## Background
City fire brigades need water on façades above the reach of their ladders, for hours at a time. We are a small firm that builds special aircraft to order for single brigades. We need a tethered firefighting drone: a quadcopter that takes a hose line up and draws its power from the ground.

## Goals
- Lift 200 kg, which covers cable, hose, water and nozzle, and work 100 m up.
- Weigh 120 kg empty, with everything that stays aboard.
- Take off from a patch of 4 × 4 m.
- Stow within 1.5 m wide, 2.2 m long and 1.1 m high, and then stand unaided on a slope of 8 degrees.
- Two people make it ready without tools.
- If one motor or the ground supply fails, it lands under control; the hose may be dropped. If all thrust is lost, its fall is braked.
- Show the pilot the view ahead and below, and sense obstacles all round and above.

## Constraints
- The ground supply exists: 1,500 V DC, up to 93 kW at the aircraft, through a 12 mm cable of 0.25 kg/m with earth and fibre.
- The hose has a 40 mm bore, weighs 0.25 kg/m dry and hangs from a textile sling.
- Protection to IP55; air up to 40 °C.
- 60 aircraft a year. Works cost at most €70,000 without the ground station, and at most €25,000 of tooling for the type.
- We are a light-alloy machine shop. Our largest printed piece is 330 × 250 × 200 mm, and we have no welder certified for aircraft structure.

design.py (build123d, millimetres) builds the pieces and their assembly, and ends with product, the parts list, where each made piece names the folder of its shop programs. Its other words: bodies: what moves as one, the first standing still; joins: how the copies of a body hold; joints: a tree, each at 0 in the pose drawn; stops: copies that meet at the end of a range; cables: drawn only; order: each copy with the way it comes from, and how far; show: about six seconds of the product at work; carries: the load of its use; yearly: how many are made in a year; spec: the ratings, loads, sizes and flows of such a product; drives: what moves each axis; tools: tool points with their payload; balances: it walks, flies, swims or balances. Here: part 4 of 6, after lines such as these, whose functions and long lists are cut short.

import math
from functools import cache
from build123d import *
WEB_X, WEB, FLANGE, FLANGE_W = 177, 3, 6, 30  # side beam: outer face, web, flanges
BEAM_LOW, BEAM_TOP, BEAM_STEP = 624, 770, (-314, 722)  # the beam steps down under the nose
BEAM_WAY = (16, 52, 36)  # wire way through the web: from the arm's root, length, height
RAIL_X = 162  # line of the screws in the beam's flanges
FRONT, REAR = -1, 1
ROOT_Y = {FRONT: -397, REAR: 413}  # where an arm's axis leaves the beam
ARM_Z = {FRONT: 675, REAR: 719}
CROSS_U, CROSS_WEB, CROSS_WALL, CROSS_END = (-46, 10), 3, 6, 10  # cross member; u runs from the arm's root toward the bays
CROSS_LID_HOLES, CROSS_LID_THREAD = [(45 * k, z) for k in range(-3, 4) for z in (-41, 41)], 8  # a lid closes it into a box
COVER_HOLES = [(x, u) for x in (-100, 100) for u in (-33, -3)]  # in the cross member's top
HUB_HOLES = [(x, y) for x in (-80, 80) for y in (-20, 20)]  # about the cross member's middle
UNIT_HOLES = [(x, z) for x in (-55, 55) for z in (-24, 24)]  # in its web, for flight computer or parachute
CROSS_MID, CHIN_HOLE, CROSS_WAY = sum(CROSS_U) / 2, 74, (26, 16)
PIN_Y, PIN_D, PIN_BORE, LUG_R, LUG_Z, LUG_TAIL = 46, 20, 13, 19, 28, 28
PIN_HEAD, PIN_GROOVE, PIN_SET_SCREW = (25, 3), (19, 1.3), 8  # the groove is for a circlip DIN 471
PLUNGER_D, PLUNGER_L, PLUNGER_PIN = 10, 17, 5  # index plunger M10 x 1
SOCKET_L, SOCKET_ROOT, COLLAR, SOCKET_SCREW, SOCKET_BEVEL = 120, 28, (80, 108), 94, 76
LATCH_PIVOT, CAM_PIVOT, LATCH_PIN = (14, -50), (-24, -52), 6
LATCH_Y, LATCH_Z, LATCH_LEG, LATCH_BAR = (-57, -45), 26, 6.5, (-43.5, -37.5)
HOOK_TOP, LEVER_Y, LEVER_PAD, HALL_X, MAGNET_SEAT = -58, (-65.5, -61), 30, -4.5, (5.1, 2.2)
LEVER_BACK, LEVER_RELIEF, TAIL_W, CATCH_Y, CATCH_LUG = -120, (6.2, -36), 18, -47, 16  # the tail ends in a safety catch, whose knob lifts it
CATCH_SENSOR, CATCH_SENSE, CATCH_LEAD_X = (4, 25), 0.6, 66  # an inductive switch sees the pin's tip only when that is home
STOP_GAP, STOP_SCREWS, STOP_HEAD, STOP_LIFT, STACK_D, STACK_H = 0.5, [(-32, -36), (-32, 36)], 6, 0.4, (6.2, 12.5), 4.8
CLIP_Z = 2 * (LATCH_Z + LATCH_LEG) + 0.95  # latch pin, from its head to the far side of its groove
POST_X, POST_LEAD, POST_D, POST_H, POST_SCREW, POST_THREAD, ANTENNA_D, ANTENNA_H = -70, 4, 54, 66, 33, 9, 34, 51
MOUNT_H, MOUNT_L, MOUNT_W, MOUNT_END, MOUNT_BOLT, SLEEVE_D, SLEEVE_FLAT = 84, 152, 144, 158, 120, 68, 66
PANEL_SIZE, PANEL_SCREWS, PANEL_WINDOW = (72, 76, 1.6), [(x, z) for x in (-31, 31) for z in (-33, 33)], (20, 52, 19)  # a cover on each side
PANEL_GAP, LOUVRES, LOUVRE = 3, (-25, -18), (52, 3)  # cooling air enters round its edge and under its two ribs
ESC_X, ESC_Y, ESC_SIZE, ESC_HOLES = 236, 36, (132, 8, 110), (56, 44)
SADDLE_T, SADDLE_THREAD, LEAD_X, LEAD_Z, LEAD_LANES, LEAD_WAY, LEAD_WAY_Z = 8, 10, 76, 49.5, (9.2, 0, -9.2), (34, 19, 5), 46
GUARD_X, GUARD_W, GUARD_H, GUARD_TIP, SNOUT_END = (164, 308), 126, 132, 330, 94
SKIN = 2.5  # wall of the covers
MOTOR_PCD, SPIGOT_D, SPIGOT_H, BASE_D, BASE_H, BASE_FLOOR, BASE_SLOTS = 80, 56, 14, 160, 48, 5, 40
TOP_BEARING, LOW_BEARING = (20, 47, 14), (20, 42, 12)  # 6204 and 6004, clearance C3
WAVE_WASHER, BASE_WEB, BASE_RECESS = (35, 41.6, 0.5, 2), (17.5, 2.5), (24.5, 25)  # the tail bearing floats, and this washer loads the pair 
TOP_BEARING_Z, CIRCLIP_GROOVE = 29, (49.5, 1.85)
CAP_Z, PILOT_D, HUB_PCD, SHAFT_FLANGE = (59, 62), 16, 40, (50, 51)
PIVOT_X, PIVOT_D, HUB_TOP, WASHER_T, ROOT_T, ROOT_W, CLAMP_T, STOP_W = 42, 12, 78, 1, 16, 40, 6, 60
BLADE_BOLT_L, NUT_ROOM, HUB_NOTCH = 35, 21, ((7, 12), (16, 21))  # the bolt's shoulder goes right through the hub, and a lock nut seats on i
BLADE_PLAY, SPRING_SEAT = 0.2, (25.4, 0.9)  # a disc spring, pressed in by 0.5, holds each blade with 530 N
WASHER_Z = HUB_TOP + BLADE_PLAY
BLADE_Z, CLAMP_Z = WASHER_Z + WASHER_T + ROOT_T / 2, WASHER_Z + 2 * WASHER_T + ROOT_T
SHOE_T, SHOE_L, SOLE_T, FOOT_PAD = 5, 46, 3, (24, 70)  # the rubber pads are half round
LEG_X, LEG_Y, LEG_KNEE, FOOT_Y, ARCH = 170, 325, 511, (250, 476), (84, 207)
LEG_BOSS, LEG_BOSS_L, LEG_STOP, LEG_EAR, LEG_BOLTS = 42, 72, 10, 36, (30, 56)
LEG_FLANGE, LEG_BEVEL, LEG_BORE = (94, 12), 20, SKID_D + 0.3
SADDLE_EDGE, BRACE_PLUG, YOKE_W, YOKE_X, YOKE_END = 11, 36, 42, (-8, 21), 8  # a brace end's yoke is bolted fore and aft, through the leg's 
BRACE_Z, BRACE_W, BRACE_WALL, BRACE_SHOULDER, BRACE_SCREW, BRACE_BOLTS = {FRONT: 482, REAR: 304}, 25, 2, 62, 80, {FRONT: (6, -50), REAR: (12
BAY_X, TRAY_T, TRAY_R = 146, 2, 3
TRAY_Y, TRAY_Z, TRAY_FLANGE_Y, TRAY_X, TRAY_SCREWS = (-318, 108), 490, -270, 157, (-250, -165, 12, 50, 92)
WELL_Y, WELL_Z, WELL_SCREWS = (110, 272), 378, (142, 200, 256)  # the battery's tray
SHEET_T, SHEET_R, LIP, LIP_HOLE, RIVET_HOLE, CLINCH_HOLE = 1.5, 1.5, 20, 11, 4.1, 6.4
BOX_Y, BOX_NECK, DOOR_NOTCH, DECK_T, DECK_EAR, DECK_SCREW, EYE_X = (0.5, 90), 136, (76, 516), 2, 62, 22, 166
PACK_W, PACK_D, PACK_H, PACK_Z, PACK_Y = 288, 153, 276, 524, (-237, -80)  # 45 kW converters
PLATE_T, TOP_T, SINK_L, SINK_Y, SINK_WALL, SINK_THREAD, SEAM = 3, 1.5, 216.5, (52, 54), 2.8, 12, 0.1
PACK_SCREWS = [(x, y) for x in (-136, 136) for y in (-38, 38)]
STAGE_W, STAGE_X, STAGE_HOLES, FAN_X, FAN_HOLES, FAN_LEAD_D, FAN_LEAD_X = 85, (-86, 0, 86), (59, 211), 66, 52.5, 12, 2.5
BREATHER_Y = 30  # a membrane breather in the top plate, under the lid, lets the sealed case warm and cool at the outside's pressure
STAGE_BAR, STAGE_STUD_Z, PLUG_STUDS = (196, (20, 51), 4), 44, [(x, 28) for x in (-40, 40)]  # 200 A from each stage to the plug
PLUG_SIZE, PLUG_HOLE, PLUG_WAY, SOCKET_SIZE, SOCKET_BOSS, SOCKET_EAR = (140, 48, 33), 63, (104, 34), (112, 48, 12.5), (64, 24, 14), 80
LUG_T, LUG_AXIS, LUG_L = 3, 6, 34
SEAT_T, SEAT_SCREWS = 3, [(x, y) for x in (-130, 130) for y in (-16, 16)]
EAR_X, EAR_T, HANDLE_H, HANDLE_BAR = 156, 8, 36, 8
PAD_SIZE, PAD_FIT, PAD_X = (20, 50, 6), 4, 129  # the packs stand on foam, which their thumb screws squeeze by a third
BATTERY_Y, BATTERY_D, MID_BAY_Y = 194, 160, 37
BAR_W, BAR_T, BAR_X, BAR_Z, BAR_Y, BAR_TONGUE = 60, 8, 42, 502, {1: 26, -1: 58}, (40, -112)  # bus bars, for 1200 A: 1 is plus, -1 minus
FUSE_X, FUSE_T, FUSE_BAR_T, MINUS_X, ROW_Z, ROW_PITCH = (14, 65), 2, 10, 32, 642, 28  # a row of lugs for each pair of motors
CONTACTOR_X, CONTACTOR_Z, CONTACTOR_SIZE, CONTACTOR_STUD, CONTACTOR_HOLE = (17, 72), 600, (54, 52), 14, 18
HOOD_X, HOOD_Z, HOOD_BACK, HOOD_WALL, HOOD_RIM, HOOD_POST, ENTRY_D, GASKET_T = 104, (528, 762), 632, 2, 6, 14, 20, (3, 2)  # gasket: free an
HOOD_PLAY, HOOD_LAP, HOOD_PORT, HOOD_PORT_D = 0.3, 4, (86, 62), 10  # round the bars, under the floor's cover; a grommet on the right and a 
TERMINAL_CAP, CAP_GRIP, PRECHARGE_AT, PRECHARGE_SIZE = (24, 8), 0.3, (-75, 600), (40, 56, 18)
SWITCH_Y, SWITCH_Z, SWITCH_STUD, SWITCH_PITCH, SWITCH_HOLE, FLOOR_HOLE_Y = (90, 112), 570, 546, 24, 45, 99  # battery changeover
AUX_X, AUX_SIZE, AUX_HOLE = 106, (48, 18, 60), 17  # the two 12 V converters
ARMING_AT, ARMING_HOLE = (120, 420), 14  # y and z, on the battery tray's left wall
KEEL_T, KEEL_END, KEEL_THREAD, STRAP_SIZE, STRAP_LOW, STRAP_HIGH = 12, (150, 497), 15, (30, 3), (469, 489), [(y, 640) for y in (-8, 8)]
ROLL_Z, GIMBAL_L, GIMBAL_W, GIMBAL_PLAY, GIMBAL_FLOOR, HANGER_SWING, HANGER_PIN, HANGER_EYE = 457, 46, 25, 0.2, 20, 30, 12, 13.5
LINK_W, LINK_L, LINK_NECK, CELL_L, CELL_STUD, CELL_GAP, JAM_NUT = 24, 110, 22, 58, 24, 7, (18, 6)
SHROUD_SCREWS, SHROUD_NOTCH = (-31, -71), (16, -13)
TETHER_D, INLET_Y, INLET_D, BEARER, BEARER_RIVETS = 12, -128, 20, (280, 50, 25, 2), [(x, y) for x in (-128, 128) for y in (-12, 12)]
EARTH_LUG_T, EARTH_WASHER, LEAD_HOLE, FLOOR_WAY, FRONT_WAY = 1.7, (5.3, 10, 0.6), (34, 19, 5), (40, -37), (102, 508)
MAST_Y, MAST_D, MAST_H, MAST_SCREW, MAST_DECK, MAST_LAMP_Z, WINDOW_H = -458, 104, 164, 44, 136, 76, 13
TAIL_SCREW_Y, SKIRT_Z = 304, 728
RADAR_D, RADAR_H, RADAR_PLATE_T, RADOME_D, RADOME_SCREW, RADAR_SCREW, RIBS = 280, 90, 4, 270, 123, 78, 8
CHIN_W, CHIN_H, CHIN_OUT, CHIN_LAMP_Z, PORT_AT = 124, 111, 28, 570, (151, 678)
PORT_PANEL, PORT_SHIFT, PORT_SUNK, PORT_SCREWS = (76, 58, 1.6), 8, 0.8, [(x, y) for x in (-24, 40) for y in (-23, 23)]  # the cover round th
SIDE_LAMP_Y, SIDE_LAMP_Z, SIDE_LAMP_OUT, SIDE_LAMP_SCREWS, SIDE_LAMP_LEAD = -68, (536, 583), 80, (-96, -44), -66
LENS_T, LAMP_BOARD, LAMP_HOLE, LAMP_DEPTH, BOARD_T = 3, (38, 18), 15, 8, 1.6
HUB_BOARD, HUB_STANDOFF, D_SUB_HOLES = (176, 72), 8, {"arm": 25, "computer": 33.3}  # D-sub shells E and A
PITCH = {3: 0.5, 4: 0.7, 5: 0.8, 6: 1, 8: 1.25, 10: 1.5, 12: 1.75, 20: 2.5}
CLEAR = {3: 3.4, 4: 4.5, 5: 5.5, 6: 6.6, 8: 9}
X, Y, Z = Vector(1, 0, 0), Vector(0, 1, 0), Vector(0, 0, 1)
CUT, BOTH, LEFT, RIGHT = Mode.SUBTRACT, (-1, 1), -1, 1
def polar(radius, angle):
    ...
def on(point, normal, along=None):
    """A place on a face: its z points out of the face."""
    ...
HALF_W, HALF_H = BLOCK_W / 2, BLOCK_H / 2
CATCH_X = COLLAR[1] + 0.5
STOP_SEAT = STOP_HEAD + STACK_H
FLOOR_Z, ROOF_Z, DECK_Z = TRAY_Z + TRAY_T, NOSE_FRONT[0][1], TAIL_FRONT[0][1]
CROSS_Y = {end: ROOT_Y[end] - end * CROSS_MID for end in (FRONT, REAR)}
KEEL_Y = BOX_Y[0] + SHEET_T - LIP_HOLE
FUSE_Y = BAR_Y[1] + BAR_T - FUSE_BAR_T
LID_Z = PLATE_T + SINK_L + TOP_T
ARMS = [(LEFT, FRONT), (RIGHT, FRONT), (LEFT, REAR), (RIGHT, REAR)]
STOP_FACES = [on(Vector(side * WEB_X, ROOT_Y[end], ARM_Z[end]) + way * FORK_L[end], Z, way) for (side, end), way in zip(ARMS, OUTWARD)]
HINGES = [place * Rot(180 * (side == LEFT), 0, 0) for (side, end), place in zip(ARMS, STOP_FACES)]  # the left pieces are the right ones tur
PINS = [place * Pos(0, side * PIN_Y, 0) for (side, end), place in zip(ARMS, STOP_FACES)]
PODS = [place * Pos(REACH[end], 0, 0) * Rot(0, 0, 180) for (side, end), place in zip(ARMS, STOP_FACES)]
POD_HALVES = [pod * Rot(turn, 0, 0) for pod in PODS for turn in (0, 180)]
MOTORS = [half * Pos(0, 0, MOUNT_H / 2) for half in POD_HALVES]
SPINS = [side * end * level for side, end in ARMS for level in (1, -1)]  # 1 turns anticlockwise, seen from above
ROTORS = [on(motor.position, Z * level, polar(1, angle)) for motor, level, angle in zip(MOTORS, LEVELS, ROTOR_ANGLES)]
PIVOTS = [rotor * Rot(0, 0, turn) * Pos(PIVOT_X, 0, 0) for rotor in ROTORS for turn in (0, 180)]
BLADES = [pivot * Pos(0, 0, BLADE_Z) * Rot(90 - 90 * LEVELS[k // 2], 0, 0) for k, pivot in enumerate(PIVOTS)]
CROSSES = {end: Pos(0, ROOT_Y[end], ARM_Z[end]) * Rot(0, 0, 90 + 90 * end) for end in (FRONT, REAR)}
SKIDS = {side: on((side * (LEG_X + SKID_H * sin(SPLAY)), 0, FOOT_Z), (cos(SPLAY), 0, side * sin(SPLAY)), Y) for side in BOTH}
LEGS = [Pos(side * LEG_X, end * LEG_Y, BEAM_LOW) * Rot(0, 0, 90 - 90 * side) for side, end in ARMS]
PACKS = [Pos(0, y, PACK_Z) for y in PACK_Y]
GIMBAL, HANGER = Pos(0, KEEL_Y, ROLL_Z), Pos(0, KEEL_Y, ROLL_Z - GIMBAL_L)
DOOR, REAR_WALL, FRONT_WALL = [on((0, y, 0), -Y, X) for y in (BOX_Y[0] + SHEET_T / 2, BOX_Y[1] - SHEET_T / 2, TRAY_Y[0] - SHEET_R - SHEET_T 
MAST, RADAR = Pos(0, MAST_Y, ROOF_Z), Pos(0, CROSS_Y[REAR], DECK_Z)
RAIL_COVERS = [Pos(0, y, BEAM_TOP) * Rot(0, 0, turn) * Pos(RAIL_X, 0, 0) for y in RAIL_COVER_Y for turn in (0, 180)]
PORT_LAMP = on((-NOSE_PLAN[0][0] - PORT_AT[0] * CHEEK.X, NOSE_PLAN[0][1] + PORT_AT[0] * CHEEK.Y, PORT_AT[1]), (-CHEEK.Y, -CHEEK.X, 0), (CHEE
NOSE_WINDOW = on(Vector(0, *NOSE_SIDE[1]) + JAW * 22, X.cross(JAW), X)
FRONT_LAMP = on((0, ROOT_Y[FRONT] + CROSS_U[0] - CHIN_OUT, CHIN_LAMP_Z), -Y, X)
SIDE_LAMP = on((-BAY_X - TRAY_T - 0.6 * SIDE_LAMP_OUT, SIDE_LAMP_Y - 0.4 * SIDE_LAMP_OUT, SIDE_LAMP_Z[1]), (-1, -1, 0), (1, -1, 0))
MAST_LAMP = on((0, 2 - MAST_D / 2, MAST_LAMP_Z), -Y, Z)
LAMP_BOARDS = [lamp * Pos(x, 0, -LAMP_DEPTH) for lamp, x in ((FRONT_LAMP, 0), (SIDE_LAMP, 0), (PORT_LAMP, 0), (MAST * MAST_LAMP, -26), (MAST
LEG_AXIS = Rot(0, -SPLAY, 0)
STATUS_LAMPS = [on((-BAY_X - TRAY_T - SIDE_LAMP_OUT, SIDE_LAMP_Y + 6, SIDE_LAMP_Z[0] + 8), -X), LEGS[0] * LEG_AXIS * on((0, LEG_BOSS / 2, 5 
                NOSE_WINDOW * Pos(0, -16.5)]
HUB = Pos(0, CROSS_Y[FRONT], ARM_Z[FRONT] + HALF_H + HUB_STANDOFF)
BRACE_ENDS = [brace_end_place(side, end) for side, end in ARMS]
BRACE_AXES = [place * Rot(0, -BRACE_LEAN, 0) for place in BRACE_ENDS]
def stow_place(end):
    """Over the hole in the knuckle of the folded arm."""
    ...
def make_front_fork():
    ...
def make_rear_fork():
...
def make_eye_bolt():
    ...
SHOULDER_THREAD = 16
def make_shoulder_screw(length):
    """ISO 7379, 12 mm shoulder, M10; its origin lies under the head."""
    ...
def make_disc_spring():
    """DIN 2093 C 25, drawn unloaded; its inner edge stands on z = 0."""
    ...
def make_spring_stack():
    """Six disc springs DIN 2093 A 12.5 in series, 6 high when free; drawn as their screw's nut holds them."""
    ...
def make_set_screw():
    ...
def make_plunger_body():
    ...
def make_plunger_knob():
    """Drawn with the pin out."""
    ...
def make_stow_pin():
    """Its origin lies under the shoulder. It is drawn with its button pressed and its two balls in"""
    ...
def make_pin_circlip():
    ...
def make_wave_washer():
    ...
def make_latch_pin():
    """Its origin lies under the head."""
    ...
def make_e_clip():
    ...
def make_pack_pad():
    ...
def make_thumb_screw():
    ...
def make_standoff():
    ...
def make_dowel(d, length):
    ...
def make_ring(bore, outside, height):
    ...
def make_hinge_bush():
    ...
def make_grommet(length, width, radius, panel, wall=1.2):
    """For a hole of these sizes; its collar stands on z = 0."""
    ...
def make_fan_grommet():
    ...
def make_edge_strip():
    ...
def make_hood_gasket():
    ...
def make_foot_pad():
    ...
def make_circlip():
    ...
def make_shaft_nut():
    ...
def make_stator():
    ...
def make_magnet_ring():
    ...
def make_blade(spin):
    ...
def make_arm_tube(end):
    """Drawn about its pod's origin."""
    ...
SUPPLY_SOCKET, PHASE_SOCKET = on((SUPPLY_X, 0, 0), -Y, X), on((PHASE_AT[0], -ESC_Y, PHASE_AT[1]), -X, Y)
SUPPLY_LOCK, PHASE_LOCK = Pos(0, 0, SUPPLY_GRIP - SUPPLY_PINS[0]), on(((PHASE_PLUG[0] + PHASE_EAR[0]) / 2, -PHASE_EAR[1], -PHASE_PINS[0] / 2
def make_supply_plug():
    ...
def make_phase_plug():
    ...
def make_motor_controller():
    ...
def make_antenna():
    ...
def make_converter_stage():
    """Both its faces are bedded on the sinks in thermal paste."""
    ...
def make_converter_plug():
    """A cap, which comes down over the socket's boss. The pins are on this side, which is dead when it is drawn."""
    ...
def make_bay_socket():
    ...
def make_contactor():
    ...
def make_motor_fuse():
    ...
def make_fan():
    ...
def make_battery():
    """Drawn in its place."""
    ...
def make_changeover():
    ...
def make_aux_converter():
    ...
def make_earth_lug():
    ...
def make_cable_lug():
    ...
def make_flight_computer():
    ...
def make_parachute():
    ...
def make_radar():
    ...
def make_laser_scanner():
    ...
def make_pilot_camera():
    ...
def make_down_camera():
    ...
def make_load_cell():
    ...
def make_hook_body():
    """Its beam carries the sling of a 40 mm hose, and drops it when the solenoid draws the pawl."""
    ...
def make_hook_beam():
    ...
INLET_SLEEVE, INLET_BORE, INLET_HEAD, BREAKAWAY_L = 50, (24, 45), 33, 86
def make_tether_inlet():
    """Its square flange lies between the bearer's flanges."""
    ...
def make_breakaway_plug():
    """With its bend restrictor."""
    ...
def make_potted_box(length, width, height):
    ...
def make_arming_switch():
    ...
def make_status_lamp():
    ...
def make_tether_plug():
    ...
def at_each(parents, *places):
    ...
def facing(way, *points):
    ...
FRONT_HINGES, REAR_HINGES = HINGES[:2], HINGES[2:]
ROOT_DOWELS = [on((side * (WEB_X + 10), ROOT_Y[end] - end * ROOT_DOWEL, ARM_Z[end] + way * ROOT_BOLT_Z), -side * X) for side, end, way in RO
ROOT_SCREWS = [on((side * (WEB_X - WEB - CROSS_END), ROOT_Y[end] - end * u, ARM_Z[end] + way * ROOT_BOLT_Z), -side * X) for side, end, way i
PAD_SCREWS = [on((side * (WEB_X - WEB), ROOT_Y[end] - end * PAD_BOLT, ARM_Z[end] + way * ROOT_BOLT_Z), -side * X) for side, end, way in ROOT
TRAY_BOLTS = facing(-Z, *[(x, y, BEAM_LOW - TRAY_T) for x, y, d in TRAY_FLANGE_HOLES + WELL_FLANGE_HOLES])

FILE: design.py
LEG_SCREWS = at_each(LEGS, *facing(-Z, *[(RAIL_X - LEG_X, way * LEG_EAR, -LEG_FLANGE[1]) for way in BOTH]))
SKID_BOLTS = [leg * LEG_AXIS * on((0, side * end * LEG_BOSS / 2, -depth), Y * side * end) for (side, end), leg in zip(ARMS, LEGS) for depth in LEG_BOLTS]
SHOES = [SKIDS[side] * Rot(0, 90 - 90 * end, 0) * Pos(SHOE_CENTRE) for side, end in ARMS]
BRACES = {end: place * Pos(BRACE_SHOULDER, 0, 0) for (side, end), place in zip(ARMS, BRACE_AXES) if side == LEFT}
BRACE_SCREWS = at_each(BRACE_AXES, on((BRACE_SCREW, 0, -BRACE_W / 2), -Z))
BRACE_LEG_SCREWS = [place * on((0, -side * end * YOKE_W / 2, z), Y * -side * end) for (side, end), place in zip(ARMS, BRACE_ENDS) for z in BRACE_BOLTS[end]]
CROSS_LIDS = at_each(CROSSES.values(), on((0, CROSS_U[1], 0), Y, X))
CROSS_LID_SCREWS = at_each(CROSS_LIDS, *[Pos(x, z, SHEET_T) for x, z in CROSS_LID_HOLES])
EDGE_STRIPS = [on((side * WEB_X, ROOT_Y[end] - end * BEAM_WAY[0], ARM_Z[end]), -side * X, Y) for side, end in ARMS]
DOOR_NUTS = at_each(lip_holes(DOOR, DOOR_LIPS[:3]), on((0, 0, -SHEET_T), -Z))
DOOR_SCREWS = at_each(lip_holes(DOOR, DOOR_LIPS[:3]), Pos(0, 0, TRAY_T))
WALL_RIVETS = at_each(lip_holes(REAR_WALL, REAR_LIPS), Pos(0, 0, TRAY_T)) + at_each(lip_holes(FRONT_WALL, FRONT_LIPS), on((0, 0, -SHEET_T - TRAY_T), -Z))
DECK_BOLTS = [Pos(side * x, y, BEAM_TOP + DECK_T) for side in BOTH for x, y in DECK_HOLES]
EYE_BOLTS = [Pos(side * EYE_X, MID_BAY_Y, BEAM_TOP + DECK_T) for side in BOTH]
EARTH = on((0, KEEL_Y, FLOOR_Z + EARTH_WASHER[2]), Z, -Y)
KEEL_BOLTS = [Pos(x, KEEL_Y, FLOOR_Z + SHEET_T) for x in KEEL_SCREWS]
STRAPS = [on((side * WEB_X, KEEL_Y, 0), X * side, Y * side) for side in BOTH]
STRAP_BOLTS = at_each(STRAPS, *[Pos(y, z, STRAP_SIZE[1]) for y, z in STRAP_HIGH]) + at_each(STRAPS, *[Pos(0, z, STRAP_SIZE[1]) for z in STRAP_LOW])
INLET = Pos(0, INLET_Y, TRAY_Z - BEARER[3])
CELL, HOOK = HANGER * Pos(0, 0, -LINK_L - CELL_GAP), HANGER * Pos(0, 0, -LINK_L - CELL_L - 2 * CELL_GAP)
HANGER_BOLTS = [GIMBAL * on((0, -GIMBAL_W / 2, 0), -Y), HANGER * on((GIMBAL_W / 2, 0, 0), X)]
JAM_NUTS = [HANGER * on((0, 0, -LINK_L), -Z), HOOK]
SHROUD_BOLTS = at_each([HANGER], *facing(-X, *[(-LINK_W / 2 - 4, 0, z) for z in SHROUD_SCREWS]))
AMPLIFIER = HANGER * on((BULGE_X - SKIN, 0, BULGE_Z), -X, Y)

SEATS = [Pos(0, y, FLOOR_Z) for y in PACK_Y]
BAY_SOCKETS = [Pos(0, y, BAR_Z + BAR_T) for y in PACK_Y]
SEAT_BOLTS = at_each(SEATS, *facing(-Z, *[(x, y, -TRAY_T) for x, y in SEAT_SCREWS]))
SOCKET_BAR_SCREWS = at_each(BAY_SOCKETS, *facing(-Z, *[(way * BAR_X, 0, -BAR_T) for way in BOTH]))
SOCKET_EAR_SCREWS = at_each(BAY_SOCKETS, *[Pos(way * SOCKET_EAR, 0, 4) for way in BOTH])
CHANGEOVER_SCREWS = facing(-Y, *[(x, BAR_Y[pole], z) for pole in BOTH for x, z in SWITCH_STUDS[pole]])
CONTACTORS = [on((x, HOOD_Y[1], CONTACTOR_Z), -Y, X) for x in CONTACTOR_X]
CONTACTOR_SCREWS, HOOD_BOLTS = [facing(Y, *[(x, BOX_Y[1], z) for x, z in holes]) for holes in (CONTACTOR_HOLES, HOOD_SCREWS)]
CONTACT_SCREWS = facing(-Y, *[(x, y, z) for way, y in ((-1, BAR_Y[1]), (1, FUSE_Y)) for x, z in CONTACTOR_STUDS[way]])
SUPPLIES = [Pos(side * AUX_X, FLOOR_HOLE_Y, FLOOR_Z) for side in BOTH]
FLOOR_SCREWS = facing(-Z, *[(x, FLOOR_HOLE_Y, TRAY_Z) for x in UNIT_FEET])
LUGS = {pole: [on((x, y, z), Y * pole, (x, 0, 0)) for x, z in studs] for pole, y, studs in ((1, FUSE_Y, FUSE_POSTS), (-1, BAR_Y[-1], MINUS_STUDS))}
FUSES = [on(((inner + outer) / 2, FUSE_Y, z), -Y, X) for (inner, z), (outer, _) in zip(FUSE_STUDS, FUSE_POSTS)]
FUSE_SCREWS, LUG_SCREWS = [facing(-Y, *[(x, y, z) for x, z in studs]) for y, studs in ((FUSE_Y - FUSE_T, FUSE_STUDS + FUSE_POSTS), (BAR_Y[-1] - LUG_T, MINUS_STUDS))]
STAGE_BARS = at_each(PACKS, *[on((0, way * PLUG_SIZE[1] / 2, 0), Y * way, -X * way) for way in (1, -1)])
STAGE_BAR_SCREWS = at_each(STAGE_BARS, *[Pos(x, z, STAGE_BAR[2]) for x, z in STAGE_BAR_HOLES])
SINKS = at_each(PACKS, *[Pos(0, 0, PLATE_T) * Rot(0, 0, turn) for turn in (0, 180)])
STAGES = at_each(PACKS, *[Pos(x, 0, 0) for x in STAGE_X])
STAGE_SCREWS = at_each(PACKS, *[on((x, way * SINK_Y[1], z), Y * way) for way in (1, -1) for x in STAGE_X for z in STAGE_HOLES])
FOOT_SCREWS = at_each(PACKS, *facing(-Z, *PACK_SCREWS))
PLUG_SCREWS = at_each(PACKS, *facing(-Z, (-PLUG_HOLE, 0), (PLUG_HOLE, 0)))
LID_SCREWS = at_each(PACKS, *[Pos(x, y, LID_Z + 4) for x, y in PACK_SCREWS])
FANS = at_each(PACKS, *[Pos(side * FAN_X, 0, PACK_H - 3) for side in BOTH])
FAN_BOLTS = at_each(PACKS, *[Pos(x, y, PACK_H) for x, y in FAN_SCREWS])
PACK_PADS = [Pos(side * PAD_X, y, z) for rows, z in ((PACK_Y, PACK_Z - PAD_FIT), ([y for x, y, d in WELL_PINS], WELL_Z + TRAY_T)) for y in rows for side in BOTH]
THUMB_SCREWS = [Pos(side * EAR_X, y, BEAM_TOP + EAR_T) for y in (*PACK_Y, BATTERY_Y) for side in BOTH]
ARMING = on((-BAY_X - TRAY_T, *ARMING_AT), -X, -Y)
ARMING_SCREWS = facing(X, *[hole[:3] for hole in ARMING_HOLES])

BUSHES = at_each(HINGES, *[on((0, PIN_Y, way * LUG_Z), -Z * way) for way in BOTH])
HINGE_PINS = at_each(PINS, Pos(0, 0, HALF_H))
PIN_SCREWS = at_each(HINGES, on((0, PIN_Y + PIN_SHANK + PIN_SET_SCREW, 0), Y))
LEAD_GUIDES = at_each(HINGES, on((STOP_GAP, 0, 0), X))
ARM_STOPS, STOP_STACKS, STOP_NUTS = [at_each(HINGES, *facing(way, *[(x, y, z) for y, z in STOP_SCREWS])) for way, x in ((-X, STOP_HEAD), (-X, STOP_SEAT), (X, SOCKET_ROOT + STOP_LIFT))]
CATCHES = at_each(HINGES, on((CATCH_X + PLUNGER_L, CATCH_Y, 0), X))
CATCH_SENSORS = at_each(HINGES, on((CATCH_X - PLUNGER_PIN - CATCH_SENSE - CATCH_SENSOR[1], CATCH_Y, 0), X))
STOW_LOCKS = [on((place * stow_place(end)).position + Z * HALF_H, Z) for (side, end), place in zip(ARMS, HINGES)]
LATCH_PINS = [place * on((x, side * y, LATCH_Z + LATCH_LEG), Z, Y * side) for (side, end), place in zip(ARMS, STOP_FACES) for x, y in (LATCH_PIVOT, CAM_PIVOT)]
LOCK_MAGNETS = at_each(HINGES, on((HALL_X, HOOK_TOP - MAGNET_SEAT[1], 0), Y))
LOCK_SENSORS = at_each(HINGES, on((HALL_X, HOOK_TOP + 0.2, 0), Y))
POSTS = at_each(STOP_FACES[:2], Pos(POST_X, 0, HALF_H))
POST_SCREWS = at_each(POSTS, *[Pos(0, way * POST_SCREW, 3) for way in BOTH])
SOCKET_SCREWS = at_each(STOP_FACES, *[on((SOCKET_SCREW, 0, way * HALF_H), Z * way) for way in BOTH])
MOUNT_BOLTS = at_each(PODS, on((MOUNT_BOLT, SLEEVE_FLAT / 2, 0), Y))
MOUNT_COVERS = at_each(PODS, *[on((0, way * (MOUNT_W / 2 + PANEL_GAP), 0), Y * way, -X * way) for way in BOTH])
MOUNT_COVER_SCREWS = at_each(MOUNT_COVERS, *[Pos(x, y, PANEL_SIZE[2]) for x, y in PANEL_SCREWS])
SADDLES = at_each(PODS, *[on((ESC_X + way * ESC_HOLES[0], 0, 0), X, Y) for way in BOTH])
LEAD_GROMMETS = at_each(POD_HALVES, on((ESC_X - ESC_HOLES[0] + SADDLE_T / 2, 0, LEAD_WAY_Z), X, Y))
CONTROLLERS = at_each(POD_HALVES, Pos(ESC_X, ESC_Y, 0))
CONTROLLER_SCREWS = at_each(CONTROLLERS, *facing(Y, *[(a * ESC_HOLES[0], ESC_SIZE[1], b * ESC_HOLES[1]) for a in BOTH for b in BOTH]))
SUPPLY_PLUG_SCREWS, PHASE_PLUG_SCREWS = at_each(CONTROLLERS, SUPPLY_SOCKET * SUPPLY_LOCK), at_each(CONTROLLERS, PHASE_SOCKET * PHASE_LOCK)
GUARD_SCREWS = at_each(POD_HALVES, *[Pos(ESC_X + way * ESC_HOLES[0], 0, GUARD_H / 2) for way in BOTH])
MOTOR_SCREWS = at_each(MOTORS, *[Pos(*polar(MOTOR_PCD / 2, 30 + 60 * k), BASE_FLOOR) for k in range(6)])
HUB_SCREWS = at_each(ROTORS, *[Pos(*polar(HUB_PCD / 2, 45 + 90 * k), CLAMP_Z + CLAMP_T) for k in range(4)])
BELL_BOLTS = at_each(ROTORS, *[Pos(x, y, CAP_Z[1]) for x, y in BELL_SCREWS])
BLADE_SPRINGS = at_each(PIVOTS, Pos(0, 0, HUB_TOP - SPRING_SEAT[1]))
WASHERS = at_each(PIVOTS, Pos(0, 0, WASHER_Z), Pos(0, 0, CLAMP_Z - WASHER_T))
BLADE_BOLTS = at_each(PIVOTS, Pos(0, 0, CLAMP_Z + CLAMP_T))

UNIT_SCREWS = at_each(CROSSES.values(), *facing(Y, *[(x, CROSS_U[0] + CROSS_WEB, z) for x, z in UNIT_HOLES]))
STANDOFFS = [HUB * Pos(x, y, -HUB_STANDOFF) for x, y in HUB_HOLES]
LAMP_SCREWS = at_each(LAMP_BOARDS, *[Pos(x, y, BOARD_T) for x, y in LAMP_HOLES])
NOSE_SCREWS = [CROSSES[FRONT] * Pos(x, u, HALF_H + 5) for x, u in COVER_HOLES]
COVER_SCREWS = [Pos(side * RAIL_X, y, BEAM_TOP + 4) for y in (*RAIL_COVER_SCREWS, TAIL_SCREW_Y) for side in BOTH]
UNDER_SCREWS = facing(-Z, *[(side * CHIN_HOLE, CROSS_Y[FRONT], ARM_Z[FRONT] - HALF_H - 5) for side in BOTH])
SIDE_LAMP_BOLTS = facing(-Z, *[(-RAIL_X, y, BEAM_LOW - TRAY_T - 4) for y in SIDE_LAMP_SCREWS])
MAST_BOLTS = at_each([MAST], *facing(-Z, *[(x, y, -SKIN) for x, y in MAST_SCREWS]))
SCANNER_BOLTS = [MAST * Pos(x, y, MAST_DECK + 3) for x, y in SCANNER_SCREWS]
DRUM = RADAR * Pos(0, 0, RADAR_PLATE_T)
DECK_SCREWS = [DRUM * Pos(x, y) for x, y in RADAR_COVER_HOLES]
RADAR_BOLTS, RADOME_BOLTS = [DRUM * Pos(x, y, 4) for x, y in RADAR_SCREWS], [DRUM * Pos(x, y, 3) for x, y in RADOME_SCREWS]
RADOME_RIBS = [DRUM * Rot(0, 0, (k + 0.5) * 360 / RIBS) for k in range(RIBS)]
ROOF = DRUM * Pos(0, 0, RADAR_H)
ROOF_SCREWS = at_each([ROOF], *[place * Pos(0, 0, 0.05) for place in ROOF_HOLES])  # a formed lip is thickest at its foot
STOP_RECEIVER = CROSSES[FRONT] * on((105, CROSS_U[0], 0), -Y, X)
ALTIMETER = Pos(0, CROSS_Y[FRONT], ARM_Z[FRONT] - HALF_H - CHIN_H + 5)
TETHER_PATH = [(0, INLET_Y, 250), (14, -140, 6), (-127, -592, 6), (-336, -1330, 6), (-454, -1740, 6), (-486, -1860, 20)]
TETHER_PLUG = on(TETHER_PATH[-1], (-1, -4, 0))


def far_side(screws, grip):
    """Where the nuts of these screws stand."""
    return at_each(screws, on((0, 0, -grip), -Z))


LEG_NUTS, SKID_NUTS, BRACE_NUTS = far_side(LEG_SCREWS, LEG_FLANGE[1] + FLANGE), far_side(SKID_BOLTS, LEG_BOSS), far_side(BRACE_LEG_SCREWS, YOKE_W)
TUBE_NUTS, BLADE_NUTS, HANGER_NUTS = far_side(MOUNT_BOLTS, SLEEVE_FLAT), far_side(BLADE_BOLTS, BLADE_BOLT_L), far_side(HANGER_BOLTS, GIMBAL_W)
STRAP_NUTS, EYE_NUTS = far_side(STRAP_BOLTS[:4], STRAP_SIZE[1] + WEB), far_side(EYE_BOLTS, DECK_T + FLANGE)

if __name__ == "__main__":
    front_fork, rear_fork, cross_member, socket, hinge_pin = make_front_fork(), make_rear_fork(), make_cross_member(), make_arm_socket(), make_hinge_pin()
    latch_frame, latch_lever, post, mount = make_latch_frame(), make_latch_lever(), make_antenna_post(), make_motor_mount()
    saddle, guard, motor_base, shaft, spacer = make_controller_saddle(), make_controller_guard(), make_motor_base(), make_motor_shaft(), make_bearing_spacer()
    flux_ring, rotor_cap, blade_hub, blade_clamp = make_flux_ring(), make_rotor_cap(), make_blade_hub(), make_blade_clamp()
    leg_socket, shoe, heel_shoe, front_end, rear_end = make_leg_socket(), make_skid_shoe(), make_heel_shoe(), make_front_brace_end(), make_rear_brace_end()
    cross_lid, strap, seat, sink, stage_bar = make_cross_lid(), make_keel_strap(), make_converter_seat(), make_converter_sink(), make_stage_bar()
    foot, top, lid, rail_cover = make_converter_foot(), make_converter_top(), make_converter_lid(), make_rail_cover()
    radome_half, rib, lamp_board = make_radome_half(), make_radome_rib(), make_lamp_board()

    front_tube, rear_tube, ccw_blade, cw_blade = make_arm_tube(FRONT), make_arm_tube(REAR), make_blade(1), make_blade(-1)
    stator, magnets, controller, circlip, shaft_nut = make_stator(), make_magnet_ring(), make_motor_controller(), make_circlip(), make_shaft_nut()
    top_inner, top_outer = make_ring(TOP_BEARING[0], 28.6, TOP_BEARING[2]), make_ring(28.6, *TOP_BEARING[1:])
    low_inner, low_outer = make_ring(LOW_BEARING[0], 27, LOW_BEARING[2]), make_ring(27, *LOW_BEARING[1:])
    washer, bush, lock_magnet, lock_sensor, antenna = make_ring(PIVOT_D + 0.2, 36, WASHER_T), make_hinge_bush(), make_ring(0, 5, 2), make_ring(0, 6, 22), make_antenna()
    stage, plug, bay_socket, fan, lug = make_converter_stage(), make_converter_plug(), make_bay_socket(), make_fan(), make_cable_lug()
    root_dowel, latch_pin, latch_clip, standoff, status_lamp = make_dowel(8, 20), make_latch_pin(), make_e_clip(), make_standoff(), make_status_lamp()
    lead_grommet, fan_grommet, breather = make_grommet(*LEAD_WAY, SADDLE_T), make_fan_grommet(), make_breather()
    tray_grommet, entry_grommet, edge_strip = make_grommet(*LEAD_HOLE, TRAY_T), make_grommet(ENTRY_D, ENTRY_D, ENTRY_D / 2, HOOD_WALL, 4.5), make_edge_strip()
    wall_rivet, bearer_rivet, clinch_nut, foot_pad = make_rivet(TRAY_T + SHEET_T), make_rivet(TRAY_T + BEARER[3]), make_clinch_nut(), make_foot_pad()
    flange_bolt, flange_nut, eye_bolt, hanger_bolt, jam_nut = make_flange_bolt(), make_flange_nut(), make_eye_bolt(), make_shoulder_screw(GIMBAL_W), make_thin_nut(12, *JAM_NUT)
    contactor, fuse, supply, lamp_grommet = make_contactor(), make_motor_fuse(), make_aux_converter(), make_grommet(CLEAR[8], CLEAR[8], CLEAR[8] / 2, FLANGE + TRAY_T)
    terminal = {size: make_terminal_screw(*size) for size in ((6, 16), (6, 20), (8, 20))}
    blade_bolt, blade_spring, thumb_screw, set_screw, pad = make_shoulder_screw(BLADE_BOLT_L), make_disc_spring(), make_thumb_screw(), make_set_screw(), make_pack_pad()
    stack, plunger_body, plunger_knob, pin_clip, wave_washer = make_spring_stack(), make_plunger_body(), make_plunger_knob(), make_pin_circlip(), make_wave_washer()
    lead_guide, mount_cover, supply_plug, phase_plug = make_lead_guide(), make_mount_cover(), make_supply_plug(), make_phase_plug()
    stow_pin, catch_sensor, terminal_cap = make_stow_pin(), make_ring(0, *CATCH_SENSOR), make_terminal_cap()
    cap = {size: make_cap_screw(*size) for size in ((4, 16), (5, 12), (5, 16), (5, 50), (6, 16), (6, 35), (6, 50), (6, 55), (6, 80), (8, 16), (8, 25), (8, 30))}
    button = {size: make_button_screw(*size) for size in ((3, 6), (3, 8), (4, 8), (4, 10), (5, 8), (5, 10), (5, 12))}
    tapping = {size: make_tapping_screw(*size) for size in ((2.9, 6.5), (2.9, 9.5), (4.2, 13), (4.8, 13))}
    nut = {size: make_lock_nut(size) for size in NUTS}

    assembly = Compound(children=[
        Location() * make_left_beam(),  # Left beam-1
        Location() * make_right_beam(),  # Right beam-1
        *[place * cross_member for place in CROSSES.values()],  # Cross member
        *[place * front_fork for place in FRONT_HINGES],  # Front fork
        *[place * rear_fork for place in REAR_HINGES],  # Rear fork
        *[place * root_dowel for place in ROOT_DOWELS],  # Root dowel
        *[place * cap[8, 25] for place in ROOT_SCREWS],  # Root screw
        *[place * cap[8, 16] for place in PAD_SCREWS],  # Pad screw, thread lock
        Location() * make_converter_tray(),  # Converter tray-1
        Location() * make_battery_tray(),  # Battery tray-1
        *[place * button[5, 8] for place in TRAY_BOLTS],  # Tray screw, thread lock
        *[place * edge_strip for place in EDGE_STRIPS],  # Edge strip
        *[place * cross_lid for place in CROSS_LIDS],  # Cross lid
        *[place * button[3, 8] for place in CROSS_LID_SCREWS],  # Cross lid screw
        REAR_WALL * make_rear_bulkhead(),  # Rear bulkhead-1
        FRONT_WALL * make_front_bulkhead(),  # Front bulkhead-1
        *[place * wall_rivet for place in WALL_RIVETS],  # Bulkhead rivet
        *[place * tray_grommet for place in (Pos(*FLOOR_WAY, FLOOR_Z), FRONT_WALL * Pos(*FRONT_WAY, SHEET_T / 2))],  # Tray grommet
        DOOR * make_bay_door(),  # Bay door-1
        *[place * clinch_nut for place in DOOR_NUTS],  # Door nut
        *[place * button[5, 8] for place in DOOR_SCREWS],  # Door screw
        Pos(0, 0, BEAM_TOP) * make_bay_deck(),  # Bay deck-1
        *[place * button[5, 8] for place in DECK_BOLTS],  # Bay deck screw
        *[place * eye_bolt for place in EYE_BOLTS],  # Bridle eye
        *[place * nut[8] for place in EYE_NUTS],  # Eye nut

        *[place * leg_socket for place in LEGS],  # Leg socket
        *[place * cap[8, 30] for place in LEG_SCREWS],  # Leg screw
        *[place * nut[8] for place in LEG_NUTS],  # Leg nut
        SKIDS[LEFT] * make_left_skid(),  # Left skid-1
        SKIDS[RIGHT] * make_right_skid(),  # Right skid-1
        *[place * cap[6, 55] for place in SKID_BOLTS],  # Skid bolt
        *[place * nut[6] for place in SKID_NUTS],  # Skid nut
        *[place * shoe for place in SHOES[:2]],  # Skid shoe
        *[place * heel_shoe for place in SHOES[2:]],  # Heel shoe
        *[place * Pos(-SHOE_L, SOLE) * foot_pad for place in SHOES],  # Foot pad
        *[place * front_end for place in BRACE_ENDS[:2]],  # Front brace end
        *[place * rear_end for place in BRACE_ENDS[2:]],  # Rear brace end
        BRACES[FRONT] * make_front_brace(),  # Front brace-1
        BRACES[REAR] * make_rear_brace(),  # Rear brace-1
        *[place * button[5, 10] for place in BRACE_SCREWS],  # Brace screw, thread lock
        *[place * cap[6, 50] for place in BRACE_LEG_SCREWS],  # Brace leg screw
        *[place * nut[6] for place in BRACE_NUTS],  # Brace nut

        GIMBAL * Rot(90, 0, 0) * make_keel_plate(),  # Keel plate-1
        *[place * cap[6, 16] for place in KEEL_BOLTS],  # Keel screw, thread lock
        *[place * strap for place in STRAPS],  # Keel strap
        *[place * flange_bolt for place in STRAP_BOLTS],  # Strap bolt
        *[place * flange_nut for place in STRAP_NUTS],  # Strap nut
        EARTH * Pos(0, 0, -EARTH_WASHER[2]) * make_ring(*EARTH_WASHER),  # Earth washer-1
        EARTH * make_earth_lug(),  # Earth lug-1
        EARTH * Pos(0, 0, EARTH_LUG_T) * cap[5, 12],  # Earth screw-1
        Pos(0, INLET_Y, TRAY_Z) * Rot(180, 0, 0) * make_tether_bearer(),  # Tether bearer-1
        *[Pos(x, INLET_Y + y, FLOOR_Z) * bearer_rivet for x, y in BEARER_RIVETS],  # Bearer rivet
        INLET * make_tether_inlet(),  # Tether inlet-1
        Pos(0, INLET_Y, FLOOR_Z) * make_thin_nut(INLET_D, 26, 6),  # Inlet nut-1
        INLET * Pos(0, 0, -INLET_SLEEVE) * make_breakaway_plug(),  # Breakaway plug-1
        TETHER_PLUG * make_tether_plug(),  # Tether plug-1
        GIMBAL * make_gimbal_block(),  # Gimbal block-1
        HANGER * make_hanger_link(),  # Hanger link-1
        *[place * hanger_bolt for place in HANGER_BOLTS],  # Hanger bolt
        HANGER * make_hanger_shroud(),  # Hanger shroud-1
        HANGER * make_camera_pod(),  # Camera pod-1
        *[place * cap[5, 12] for place in SHROUD_BOLTS],  # Shroud screw
        CELL * make_load_cell(),  # Load cell-1
        *[place * jam_nut for place in JAM_NUTS],  # Jam nut
        AMPLIFIER * make_potted_box(50, 44, 20),  # Load cell amplifier-1
        HANGER * Pos(CAMERA_AT) * make_down_camera(),  # Down camera-1
        HOOK * make_hook_body(),  # Hook body-1
        HOOK * make_hook_beam(),  # Hook beam-1
        *[place * nut[10] for place in HANGER_NUTS],  # Hanger nut

        *[place * seat for place in SEATS],  # Converter seat
        *[place * tapping[4.2, 13] for place in SEAT_BOLTS],  # Seat screw
        *[place * pad for place in PACK_PADS],  # Pack pad
        Location() * make_plus_bar(),  # Plus bar-1
        Location() * make_minus_bar(),  # Minus bar-1
        *[place * bay_socket for place in BAY_SOCKETS],  # Bay socket
        *[place * terminal[8, 20] for place in SOCKET_BAR_SCREWS],  # Bar screw
        *[place * terminal_cap for place in SOCKET_BAR_SCREWS],  # Terminal cap

        *[place * tapping[4.2, 13] for place in SOCKET_EAR_SCREWS],  # Bay socket screw
        Location() * make_changeover(),  # Battery changeover-1
        *[place * terminal[8, 20] for place in CHANGEOVER_SCREWS],  # Changeover screw
        *[place * supply for place in SUPPLIES],  # Avionics supply
        *[place * button[5, 10] for place in FLOOR_SCREWS],  # Floor screw, thread lock
        *[place * contactor for place in CONTACTORS],  # Contactor
        *[place * button[5, 10] for place in CONTACTOR_SCREWS],  # Contactor screw
        PRECHARGE * make_potted_box(*PRECHARGE_SIZE),  # Precharge unit-1
        on((0, FUSE_Y + FUSE_BAR_T, 0), -Y, X) * make_fuse_bar(),  # Fuse bar-1
        *[place * terminal[8, 20] for place in CONTACT_SCREWS],  # Contact screw
        HOOD * make_left_hood(),  # Left hood-1
        HOOD * make_right_hood(),  # Right hood-1
        *[place * tapping[4.2, 13] for place in HOOD_BOLTS],  # Hood screw
        *[on(point, Y, X) * flange_nut for point in POSTS_AT],  # Post nut
        *[place * entry_grommet for place in ENTRIES],  # Entry grommet
        HOOD_PORTS[RIGHT] * make_grommet(HOOD_PORT_D, HOOD_PORT_D, HOOD_PORT_D / 2, HOOD_WALL, 2.5),  # Hood grommet-1
        HOOD_PORTS[LEFT] * breather,  # Hood breather-1
        Location() * make_hood_floor(),  # Hood floor-1
        HOOD * make_hood_gasket(),  # Hood gasket-1
        *[place * lug for place in LUGS[1] + LUGS[-1]],  # Cable lug
        *[place * terminal[6, 20] for place in LUG_SCREWS],  # Lug screw
        *[place * fuse for place in FUSES],  # Motor fuse
        *[place * terminal[6, 16] for place in FUSE_SCREWS],  # Fuse screw
        *[place * sink for place in SINKS],  # Converter sink
        *[place * stage for place in STAGES],  # Converter stage
        *[place * cap[5, 12] for place in STAGE_SCREWS],  # Stage screw
        *[place * stage_bar for place in STAGE_BARS],  # Stage bar
        *[place * terminal[6, 16] for place in STAGE_BAR_SCREWS],  # Stage bar screw
        *[place * foot for place in PACKS],  # Converter foot
        *[place * button[5, 12] for place in FOOT_SCREWS],  # Foot screw, thread lock
        *[place * plug for place in PACKS],  # Converter plug
        *[place * button[5, 10] for place in PLUG_SCREWS],  # Plug screw, thread lock
        *[place * Pos(0, 0, LID_Z - TOP_T) * top for place in PACKS],  # Converter top
        *[place * Pos(0, 0, LID_Z) * fan_grommet for place in PACKS],  # Fan grommet
        *[place * Pos(0, BREATHER_Y, LID_Z) * breather for place in PACKS],  # Converter breather
        *[place * lid for place in PACKS],  # Converter lid
        *[place * cap[5, 16] for place in LID_SCREWS],  # Lid screw
        *[place * fan for place in FANS],  # Fan
        *[place * tapping[4.8, 13] for place in FAN_BOLTS],  # Fan screw
        Location() * make_battery(),  # Battery-1
        *[place * thumb_screw for place in THUMB_SCREWS],  # Thumb screw
        ARMING * make_arming_switch(),  # Arming switch-1
        *[place * button[3, 6] for place in ARMING_SCREWS],  # Switch screw

        *[place * socket for place in HINGES],  # Arm socket
        *[place * bush for place in BUSHES],  # Hinge bush
        *[place * lead_guide for place in LEAD_GUIDES],  # Lead guide
        *[place * cap[6, 35] for place in ARM_STOPS],  # Stop screw
        *[place * stack for place in STOP_STACKS],  # Stop spring
        *[place * nut[6] for place in STOP_NUTS],  # Stop nut
        *[place * hinge_pin for place in HINGE_PINS],  # Hinge pin
        *[place * Pos(0, 0, PIN_CLIP - 1.2) * pin_clip for place in HINGE_PINS],  # Hinge circlip
        *[place * set_screw for place in PIN_SCREWS],  # Pin screw, thread lock
        *[place * stow_pin for place in STOW_LOCKS],  # Stow lock pin
        *[place * plunger_body for place in CATCHES],  # Safety catch body
        *[place * plunger_knob for place in CATCHES],  # Safety catch pin
        *[place * catch_sensor for place in CATCH_SENSORS],  # Catch sensor
        *[place * latch_frame for place in HINGES],  # Latch frame
        *[place * latch_lever for place in HINGES],  # Latch lever
        *[place * latch_pin for place in LATCH_PINS],  # Latch pin
        *[place * Pos(0, 0, -CLIP_Z) * latch_clip for place in LATCH_PINS],  # Latch clip
        *[place * lock_magnet for place in LOCK_MAGNETS],  # Lock magnet
        *[place * lock_sensor for place in LOCK_SENSORS],  # Lock sensor
        *[place * post for place in POSTS],  # Antenna post
        *[place * button[4, 10] for place in POST_SCREWS],  # Post screw
        *[place * Pos(0, 0, POST_H) * antenna for place in POSTS],  # Antenna
        *[place * front_tube for place in PODS[:2]],  # Front tube
        *[place * rear_tube for place in PODS[2:]],  # Rear tube
        *[place * cap[6, 16] for place in SOCKET_SCREWS],  # Socket screw, thread lock
        *[place * mount for place in PODS],  # Motor mount
        *[place * cap[6, 80] for place in MOUNT_BOLTS],  # Mount bolt
        *[place * nut[6] for place in TUBE_NUTS],  # Tube nut
        *[place * mount_cover for place in MOUNT_COVERS],  # Mount cover
        *[place * tapping[2.9, 9.5] for place in MOUNT_COVER_SCREWS],  # Mount cover screw
        *[place * saddle for place in SADDLES],  # Controller saddle
        *[place * lead_grommet for place in LEAD_GROMMETS],  # Lead grommet
        *[place * controller for place in CONTROLLERS],  # Motor controller
        *[place * cap[4, 16] for place in CONTROLLER_SCREWS],  # Controller screw
        *[place * SUPPLY_SOCKET * supply_plug for place in CONTROLLERS],  # Supply plug
        *[place * PHASE_SOCKET * phase_plug for place in CONTROLLERS],  # Phase plug
        *[place * cap[4, 16] for place in SUPPLY_PLUG_SCREWS],  # Supply plug screw
        *[place * button[4, 10] for place in PHASE_PLUG_SCREWS],  # Phase plug screw
        *[place * guard for place in POD_HALVES],  # Controller guard
        *[place * button[4, 10] for place in GUARD_SCREWS],  # Guard screw

        *[place * motor_base for place in MOTORS],  # Motor base
        *[place * cap[6, 16] for place in MOTOR_SCREWS],  # Motor screw
        *[place * stator for place in MOTORS],  # Stator
        *[place * Pos(0, 0, TOP_BEARING_Z) * top_outer for place in MOTORS],  # Main bearing outer
        *[place * Pos(0, 0, TOP_BEARING_Z) * top_inner for place in MOTORS],  # Main bearing inner
        *[place * Pos(0, 0, -SPIGOT_H) * low_outer for place in MOTORS],  # Tail bearing outer
        *[place * Pos(0, 0, -SPIGOT_H) * low_inner for place in MOTORS],  # Tail bearing inner
        *[place * Pos(0, 0, WEB_Z - WAVE_WASHER[3]) * wave_washer for place in MOTORS],  # Wave washer
        *[place * Pos(0, 0, BEARING_TOP) * circlip for place in MOTORS],  # Circlip
        *[place * shaft for place in ROTORS],  # Motor shaft
        *[place * Pos(0, 0, LOW_BEARING[2] - SPIGOT_H) * spacer for place in ROTORS],  # Bearing spacer
        *[place * on((0, 0, -SPIGOT_H), -Z) * shaft_nut for place in ROTORS],  # Shaft nut
        *[place * rotor_cap for place in ROTORS],  # Rotor cap
        *[place * cap[5, 12] for place in BELL_BOLTS],  # Bell screw
        *[place * flux_ring for place in ROTORS],  # Flux ring
        *[place * magnets for place in ROTORS],  # Magnet ring
        *[place * blade_hub for place in ROTORS],  # Blade hub
        *[place * Pos(0, 0, CLAMP_Z) * blade_clamp for place in ROTORS],  # Blade clamp
        *[place * cap[6, 50] for place in HUB_SCREWS],  # Hub screw
        *[place * blade_spring for place in BLADE_SPRINGS],  # Blade spring
        *[place * washer for place in WASHERS],  # Blade washer
        *[place * blade_bolt for place in BLADE_BOLTS],  # Blade bolt
        *[place * nut[10] for place in BLADE_NUTS],  # Blade nut
        *[place * ccw_blade for k, place in enumerate(BLADES) if SPINS[k // 2] > 0],  # CCW blade
        *[place * cw_blade for k, place in enumerate(BLADES) if SPINS[k // 2] < 0],  # CW blade

        CROSSES[FRONT] * make_flight_computer(),  # Flight computer-1
        CROSSES[REAR] * make_parachute(),  # Parachute-1
        STOP_RECEIVER * make_potted_box(50, 44, 18),  # Stop receiver-1
        *[place * cap[5, 12] for place in UNIT_SCREWS],  # Unit screw
        *[place * standoff for place in STANDOFFS],  # Standoff
        HUB * make_hub_board(),  # Hub board-1
        *[HUB * Pos(x, y, BOARD_T) * button[3, 6] for x, y in HUB_HOLES],  # Board screw
        Location() * make_nose_centre(),  # Nose centre-1
        Location() * make_left_cheek(),  # Left cheek-1
        Location() * make_right_cheek(),  # Right cheek-1
        *[place * button[5, 10] for place in NOSE_SCREWS],  # Nose screw
        NOSE_WINDOW * make_pilot_camera(),  # Pilot camera-1
        NOSE_WINDOW * make_camera_window(),  # Camera window-1
        MAST * make_sensor_mast(),  # Sensor mast-1
        *[place * tapping[4.2, 13] for place in MAST_BOLTS],  # Mast screw
        MAST * Pos(0, 0, MAST_DECK) * make_laser_scanner(),  # Laser scanner-1
        *[place * tapping[2.9, 9.5] for place in SCANNER_BOLTS],  # Scanner screw
        MAST * Pos(0, 0, MAST_H) * make_scanner_window(),  # Scanner window-1
        MAST * Pos(0, 0, MAST_H + WINDOW_H) * make_mast_cap(),  # Mast cap-1
        Location() * make_chin_housing(),  # Chin housing-1
        *[place * button[5, 10] for place in UNDER_SCREWS],  # Chin screw
        ALTIMETER * make_potted_box(80, 40, 20),  # Altimeter-1
        Location() * make_side_lamp_housing(),  # Side lamp housing-1
        *[Pos(-RAIL_X, y, BEAM_LOW + FLANGE) * lamp_grommet for y in LEAD_HOLES],  # Lamp grommet
        *[place * button[5, 12] for place in SIDE_LAMP_BOLTS],  # Side lamp screw
        *[place * lamp_board for place in LAMP_BOARDS],  # Lamp board
        *[place * tapping[2.9, 9.5] for place in LAMP_SCREWS],  # Lamp screw
        FRONT_LAMP * make_front_lens(),  # Front lens-1
        SIDE_LAMP * make_side_lens(),  # Side lens-1
        PORT_LAMP * make_port_lens(),  # Port lens-1
        PORT_LAMP * Pos(0, 0, -PORT_SUNK) * make_port_cover(),  # Port cover-1
        *[PORT_LAMP * Pos(x, y, PORT_PANEL[2] - PORT_SUNK) * tapping[2.9, 6.5] for x, y in PORT_SCREWS],  # Port screw
        MAST * MAST_LAMP * make_mast_lens(),  # Mast lens-1
        *[place * status_lamp for place in STATUS_LAMPS],  # Status lamp
        *[place * rail_cover for place in RAIL_COVERS],  # Rail cover
        Location() * make_left_tail_cover(),  # Left tail cover-1
        Location() * make_right_tail_cover(),  # Right tail cover-1
        *[place * button[5, 10] for place in COVER_SCREWS],  # Cover screw
        RADAR * make_radar_plate(),  # Radar plate-1
        *[place * cap[5, 50] for place in DECK_SCREWS],  # Deck screw
        DRUM * make_radar(),  # Radar-1
        *[place * radome_half for place in RADOME_RIBS[::RIBS // 2]],  # Radome half
        *[place * button[4, 8] for place in RADAR_BOLTS],  # Radar screw
        *[place * button[4, 8] for place in RADOME_BOLTS],  # Radome screw
        *[place * rib for place in RADOME_RIBS],  # Radome rib
        ROOF * make_radar_roof(),  # Radar roof-1
        *[place * tapping[2.9, 9.5] for place in ROOF_SCREWS],  # Roof screw
    ])


# The product: its pieces
AL75, AL61, AL63, AL52, PA12 = "aluminium 7075-T6", "aluminium 6061-T6", "aluminium 6063-T6", "aluminium 5052-H32", "PA12"
BLACK, DARK, GREY = "#17181b anodised aluminium", "#24272c plastic", "#8796a8 paint"
MADE = [
    (AL63, BLACK, ["Converter sink", "Front brace", "Rear brace", "Tether bearer"]),
    (AL75, BLACK, ["Cross member", "Front fork", "Rear fork", "Arm socket", "Motor mount", "Leg socket", "Front brace end", "Rear brace end", "Gimbal block", "Hanger link"]),
    (AL75, "aluminium", ["Latch frame"]),
    (AL75, "#3a3e45 anodised aluminium", ["Latch lever"]),
    (AL75, "#5b626c anodised aluminium", ["Blade hub", "Blade clamp"]),
    (AL61, BLACK, ["Left beam", "Right beam", "Keel plate", "Keel strap", "Controller saddle"]),
    (AL61, "#17181b paint", ["Left skid", "Right skid"]),
    (AL61, "#3a3e45 anodised aluminium", ["Motor base"]),
    (AL61, "#d4d7dc anodised aluminium", ["Rotor cap"]),
    (AL61, "aluminium", ["Bearing spacer"]),
    (AL52, BLACK, ["Converter tray", "Battery tray", "Cross lid", "Bay door", "Bay deck", "Rear bulkhead", "Front bulkhead", "Converter foot", "Converter top", "Radar plate"]),  # laser-cut, then brushed to round the edges
    ("ASA", "#e6e8ec plastic", ["Radar roof"]),
    ("stainless steel 420", "stainless steel", ["Hinge pin"]),
    ("alloy steel 42CrMo4", "blackened steel", ["Motor shaft"]),
    ("mild steel S235", "zinc steel", ["Flux ring"]),
    ("aluminium 1050-H14", "#c0281e paint", ["Plus bar"]),  # tinned, and insulated with epoxy powder but for the contact faces
    ("aluminium 1050-H14", "#17181b paint", ["Minus bar"]),
    (AL63, "tin", ["Fuse bar", "Stage bar"]),
    ("ASA", DARK, ["Controller guard"]),
    (PA12, DARK, ["Antenna post", "Lead guide", "Mount cover", "Skid shoe", "Heel shoe", "Hanger shroud", "Camera pod", "Converter seat", "Left hood", "Right hood", "Hood floor", "Chin housing", "Side lamp housing", "Radome rib"]),
    (PA12, GREY, ["Nose centre", "Left cheek", "Right cheek", "Port cover", "Left tail cover", "Right tail cover", "Rail cover", "Converter lid"]),
    (PA12, "#6f9dbd paint", ["Sensor mast", "Mast cap"]),
    (PA12, "#6d737c paint", ["Radome half"]),
    ("acrylic", "#a8ecff plastic", ["Front lens", "Side lens", "Mast lens", "Port lens"]),
    ("acrylic", "clear", ["Camera window", "Scanner window"]),
    ("FR4", "green", ["Hub board", "Lamp board"]),
]
# But for those of the earth and the terminals, screws in tapped metal and the shaft nuts are set with thread lock, though not every name says so
STANDARD = {
    "ISO4762 M4x16": ["Controller screw", "Supply plug screw"], "ISO4762 M5x12": ["Shroud screw", "Stage screw", "Unit screw", "Earth screw", "Bell screw"], "ISO4762 M5x16": ["Lid screw"], "ISO4762 M5x50": ["Deck screw"],
    "ISO4762 M6x16": ["Keel screw, thread lock", "Motor screw", "Socket screw, thread lock"], "ISO4762 M6x35": ["Stop screw"], "ISO4762 M6x50": ["Hub screw", "Brace leg screw"], "ISO4762 M6x55": ["Skid bolt"], "ISO4762 M6x80": ["Mount bolt"],
    "ISO4762 M8x16": ["Pad screw, thread lock"], "ISO4762 M8x25": ["Root screw"], "ISO4762 M8x30": ["Leg screw"],
    "ISO7380 M3x6": ["Switch screw", "Board screw"], "ISO7380 M4x8": ["Radar screw", "Radome screw"], "ISO7380 M4x10": ["Post screw", "Guard screw", "Phase plug screw"],
    "ISO7380 M3x8": ["Cross lid screw"], "ISO7380 M5x8": ["Tray screw, thread lock", "Door screw", "Bay deck screw"],
    "ISO7380 M5x10": ["Brace screw, thread lock", "Floor screw, thread lock", "Plug screw, thread lock", "Nose screw", "Chin screw", "Cover screw", "Contactor screw"],
    "ISO7380 M5x12": ["Foot screw, thread lock", "Side lamp screw"],
    "CLINCH M5": ["Door nut"], "ISO4035 M12": ["Jam nut"],
    "TAPPING 2.9x6.5": ["Port screw"], "TAPPING 2.9x9.5": ["Mount cover screw", "Lamp screw", "Scanner screw", "Roof screw"], "TAPPING 4.2x13": ["Seat screw", "Bay socket screw", "Mast screw", "Hood screw"], "TAPPING 4.8x13": ["Fan screw"],
    "ISO7040 M6": ["Skid nut", "Tube nut", "Stop nut", "Brace nut"], "ISO7040 M8": ["Leg nut", "Eye nut"], "ISO7040 M10": ["Hanger nut", "Blade nut"],
    "ISO2338 8x20": ["Root dowel"], "ISO4026 M6x8": ["Pin screw, thread lock"], "DIN6799 5": ["Latch clip"], "MAGNET 5x2": ["Lock magnet"],
    "BEARING 6204": ["Main bearing outer", "Main bearing inner"], "BEARING 6004": ["Tail bearing outer", "Tail bearing inner"],
}


def xyz(point):
    return [round(value, 3) + 0.0 for value in Vector(point)]


def at(place, *point):
    return (place * Pos(*point)).position


def axis(place, direction=Z):
    return at(place, *direction) - place.position


def thread(male, size, start, end, pitch=None):
    return {"male": male, "d": size, "pitch": pitch or PITCH[size], "from": xyz(start), "to": xyz(end)}


def tapped_holes(threads):
    return [thread(False, size, place.position, at(place, 0, 0, -depth)) for size, depth, place in threads]


def unit(name, material, finish, grams, threads=()):
    return {"bought": name, "material": material, "finish": finish, "grams": grams, **({"threads": list(threads)} if threads else {})}


def shoulder_screw(length, grams):
    return unit(f"ISO 7379 shoulder bolt, 12 mm, {length} long, M10", "alloy steel 12.9", "black zinc flake", grams,
                [thread(True, 10, (0, 0, -length - 3), (0, 0, -length - SHOULDER_THREAD))])


def terminal_screw(size, length, grams):
    return unit(f"button head screw M{size} x {length}, 10.9, with captive conical spring washer DIN 6796", "alloy steel 10.9", "zinc steel", grams,
                [thread(True, size, (0, 0, 0), (0, 0, CONE_WASHERS[size][1] - length))])


RIVET = unit("blind rivet 4 x 8, dome, aluminium, grip 3 to 5", "aluminium AlMg3.5", "black paint", 0.7) | {"set": True}
RELEASE_HOOK = "electric cargo release hook 12 V 30 W, 500 kg, with pawl, M12 thread, IP66"
MOTOR = "frameless outer-rotor motor 151 x 32, 36N42P, 42 rpm/V, 75 V, 50 N m, 90 N m peak, sensorless"
CARBON, CASE = "carbon fibre", "#1c1d20 plastic"
BREATHER = unit("membrane breather plug 10, IP67", "PA6", CASE, 0.6)
PLUNGER, PLUNGER_THREAD = "index plunger M10x1, pin 5, travel 5, ", [thread(True, PLUNGER_D, (0, 0, -1), (0, 0, -PLUNGER_L), 1)]
pieces = {name: {"folder": name.lower().replace(" ", "_"), "material": material, "finish": finish} for material, finish, names in MADE for name in names}
pieces |= {name: {"bought": size} | ({"finish": "black zinc flake"} if size[:7] in ("ISO4762", "ISO7380", "ISO1051") else {}) for size, names in STANDARD.items() for name in names}
pieces |= {
    "Front tube": unit("carbon fibre tube 60 x 54 x 656, drilled", CARBON, CASE, 530),
    "Rear tube": unit("carbon fibre tube 60 x 54 x 716, drilled", CARBON, CASE, 580),
    "CCW blade": unit("folding carbon propeller blade 62 x 25, anticlockwise, in pairs matched to 70 g mm", CARBON, "#55565a plastic", 400),
    "CW blade": unit("folding carbon propeller blade 62 x 25, clockwise, in pairs matched to 70 g mm", CARBON, "#55565a plastic", 400),
    "Stator": unit(MOTOR, "electrical steel and copper", "copper", 1800),
    "Magnet ring": unit(MOTOR, "neodymium", "nickel", 320),
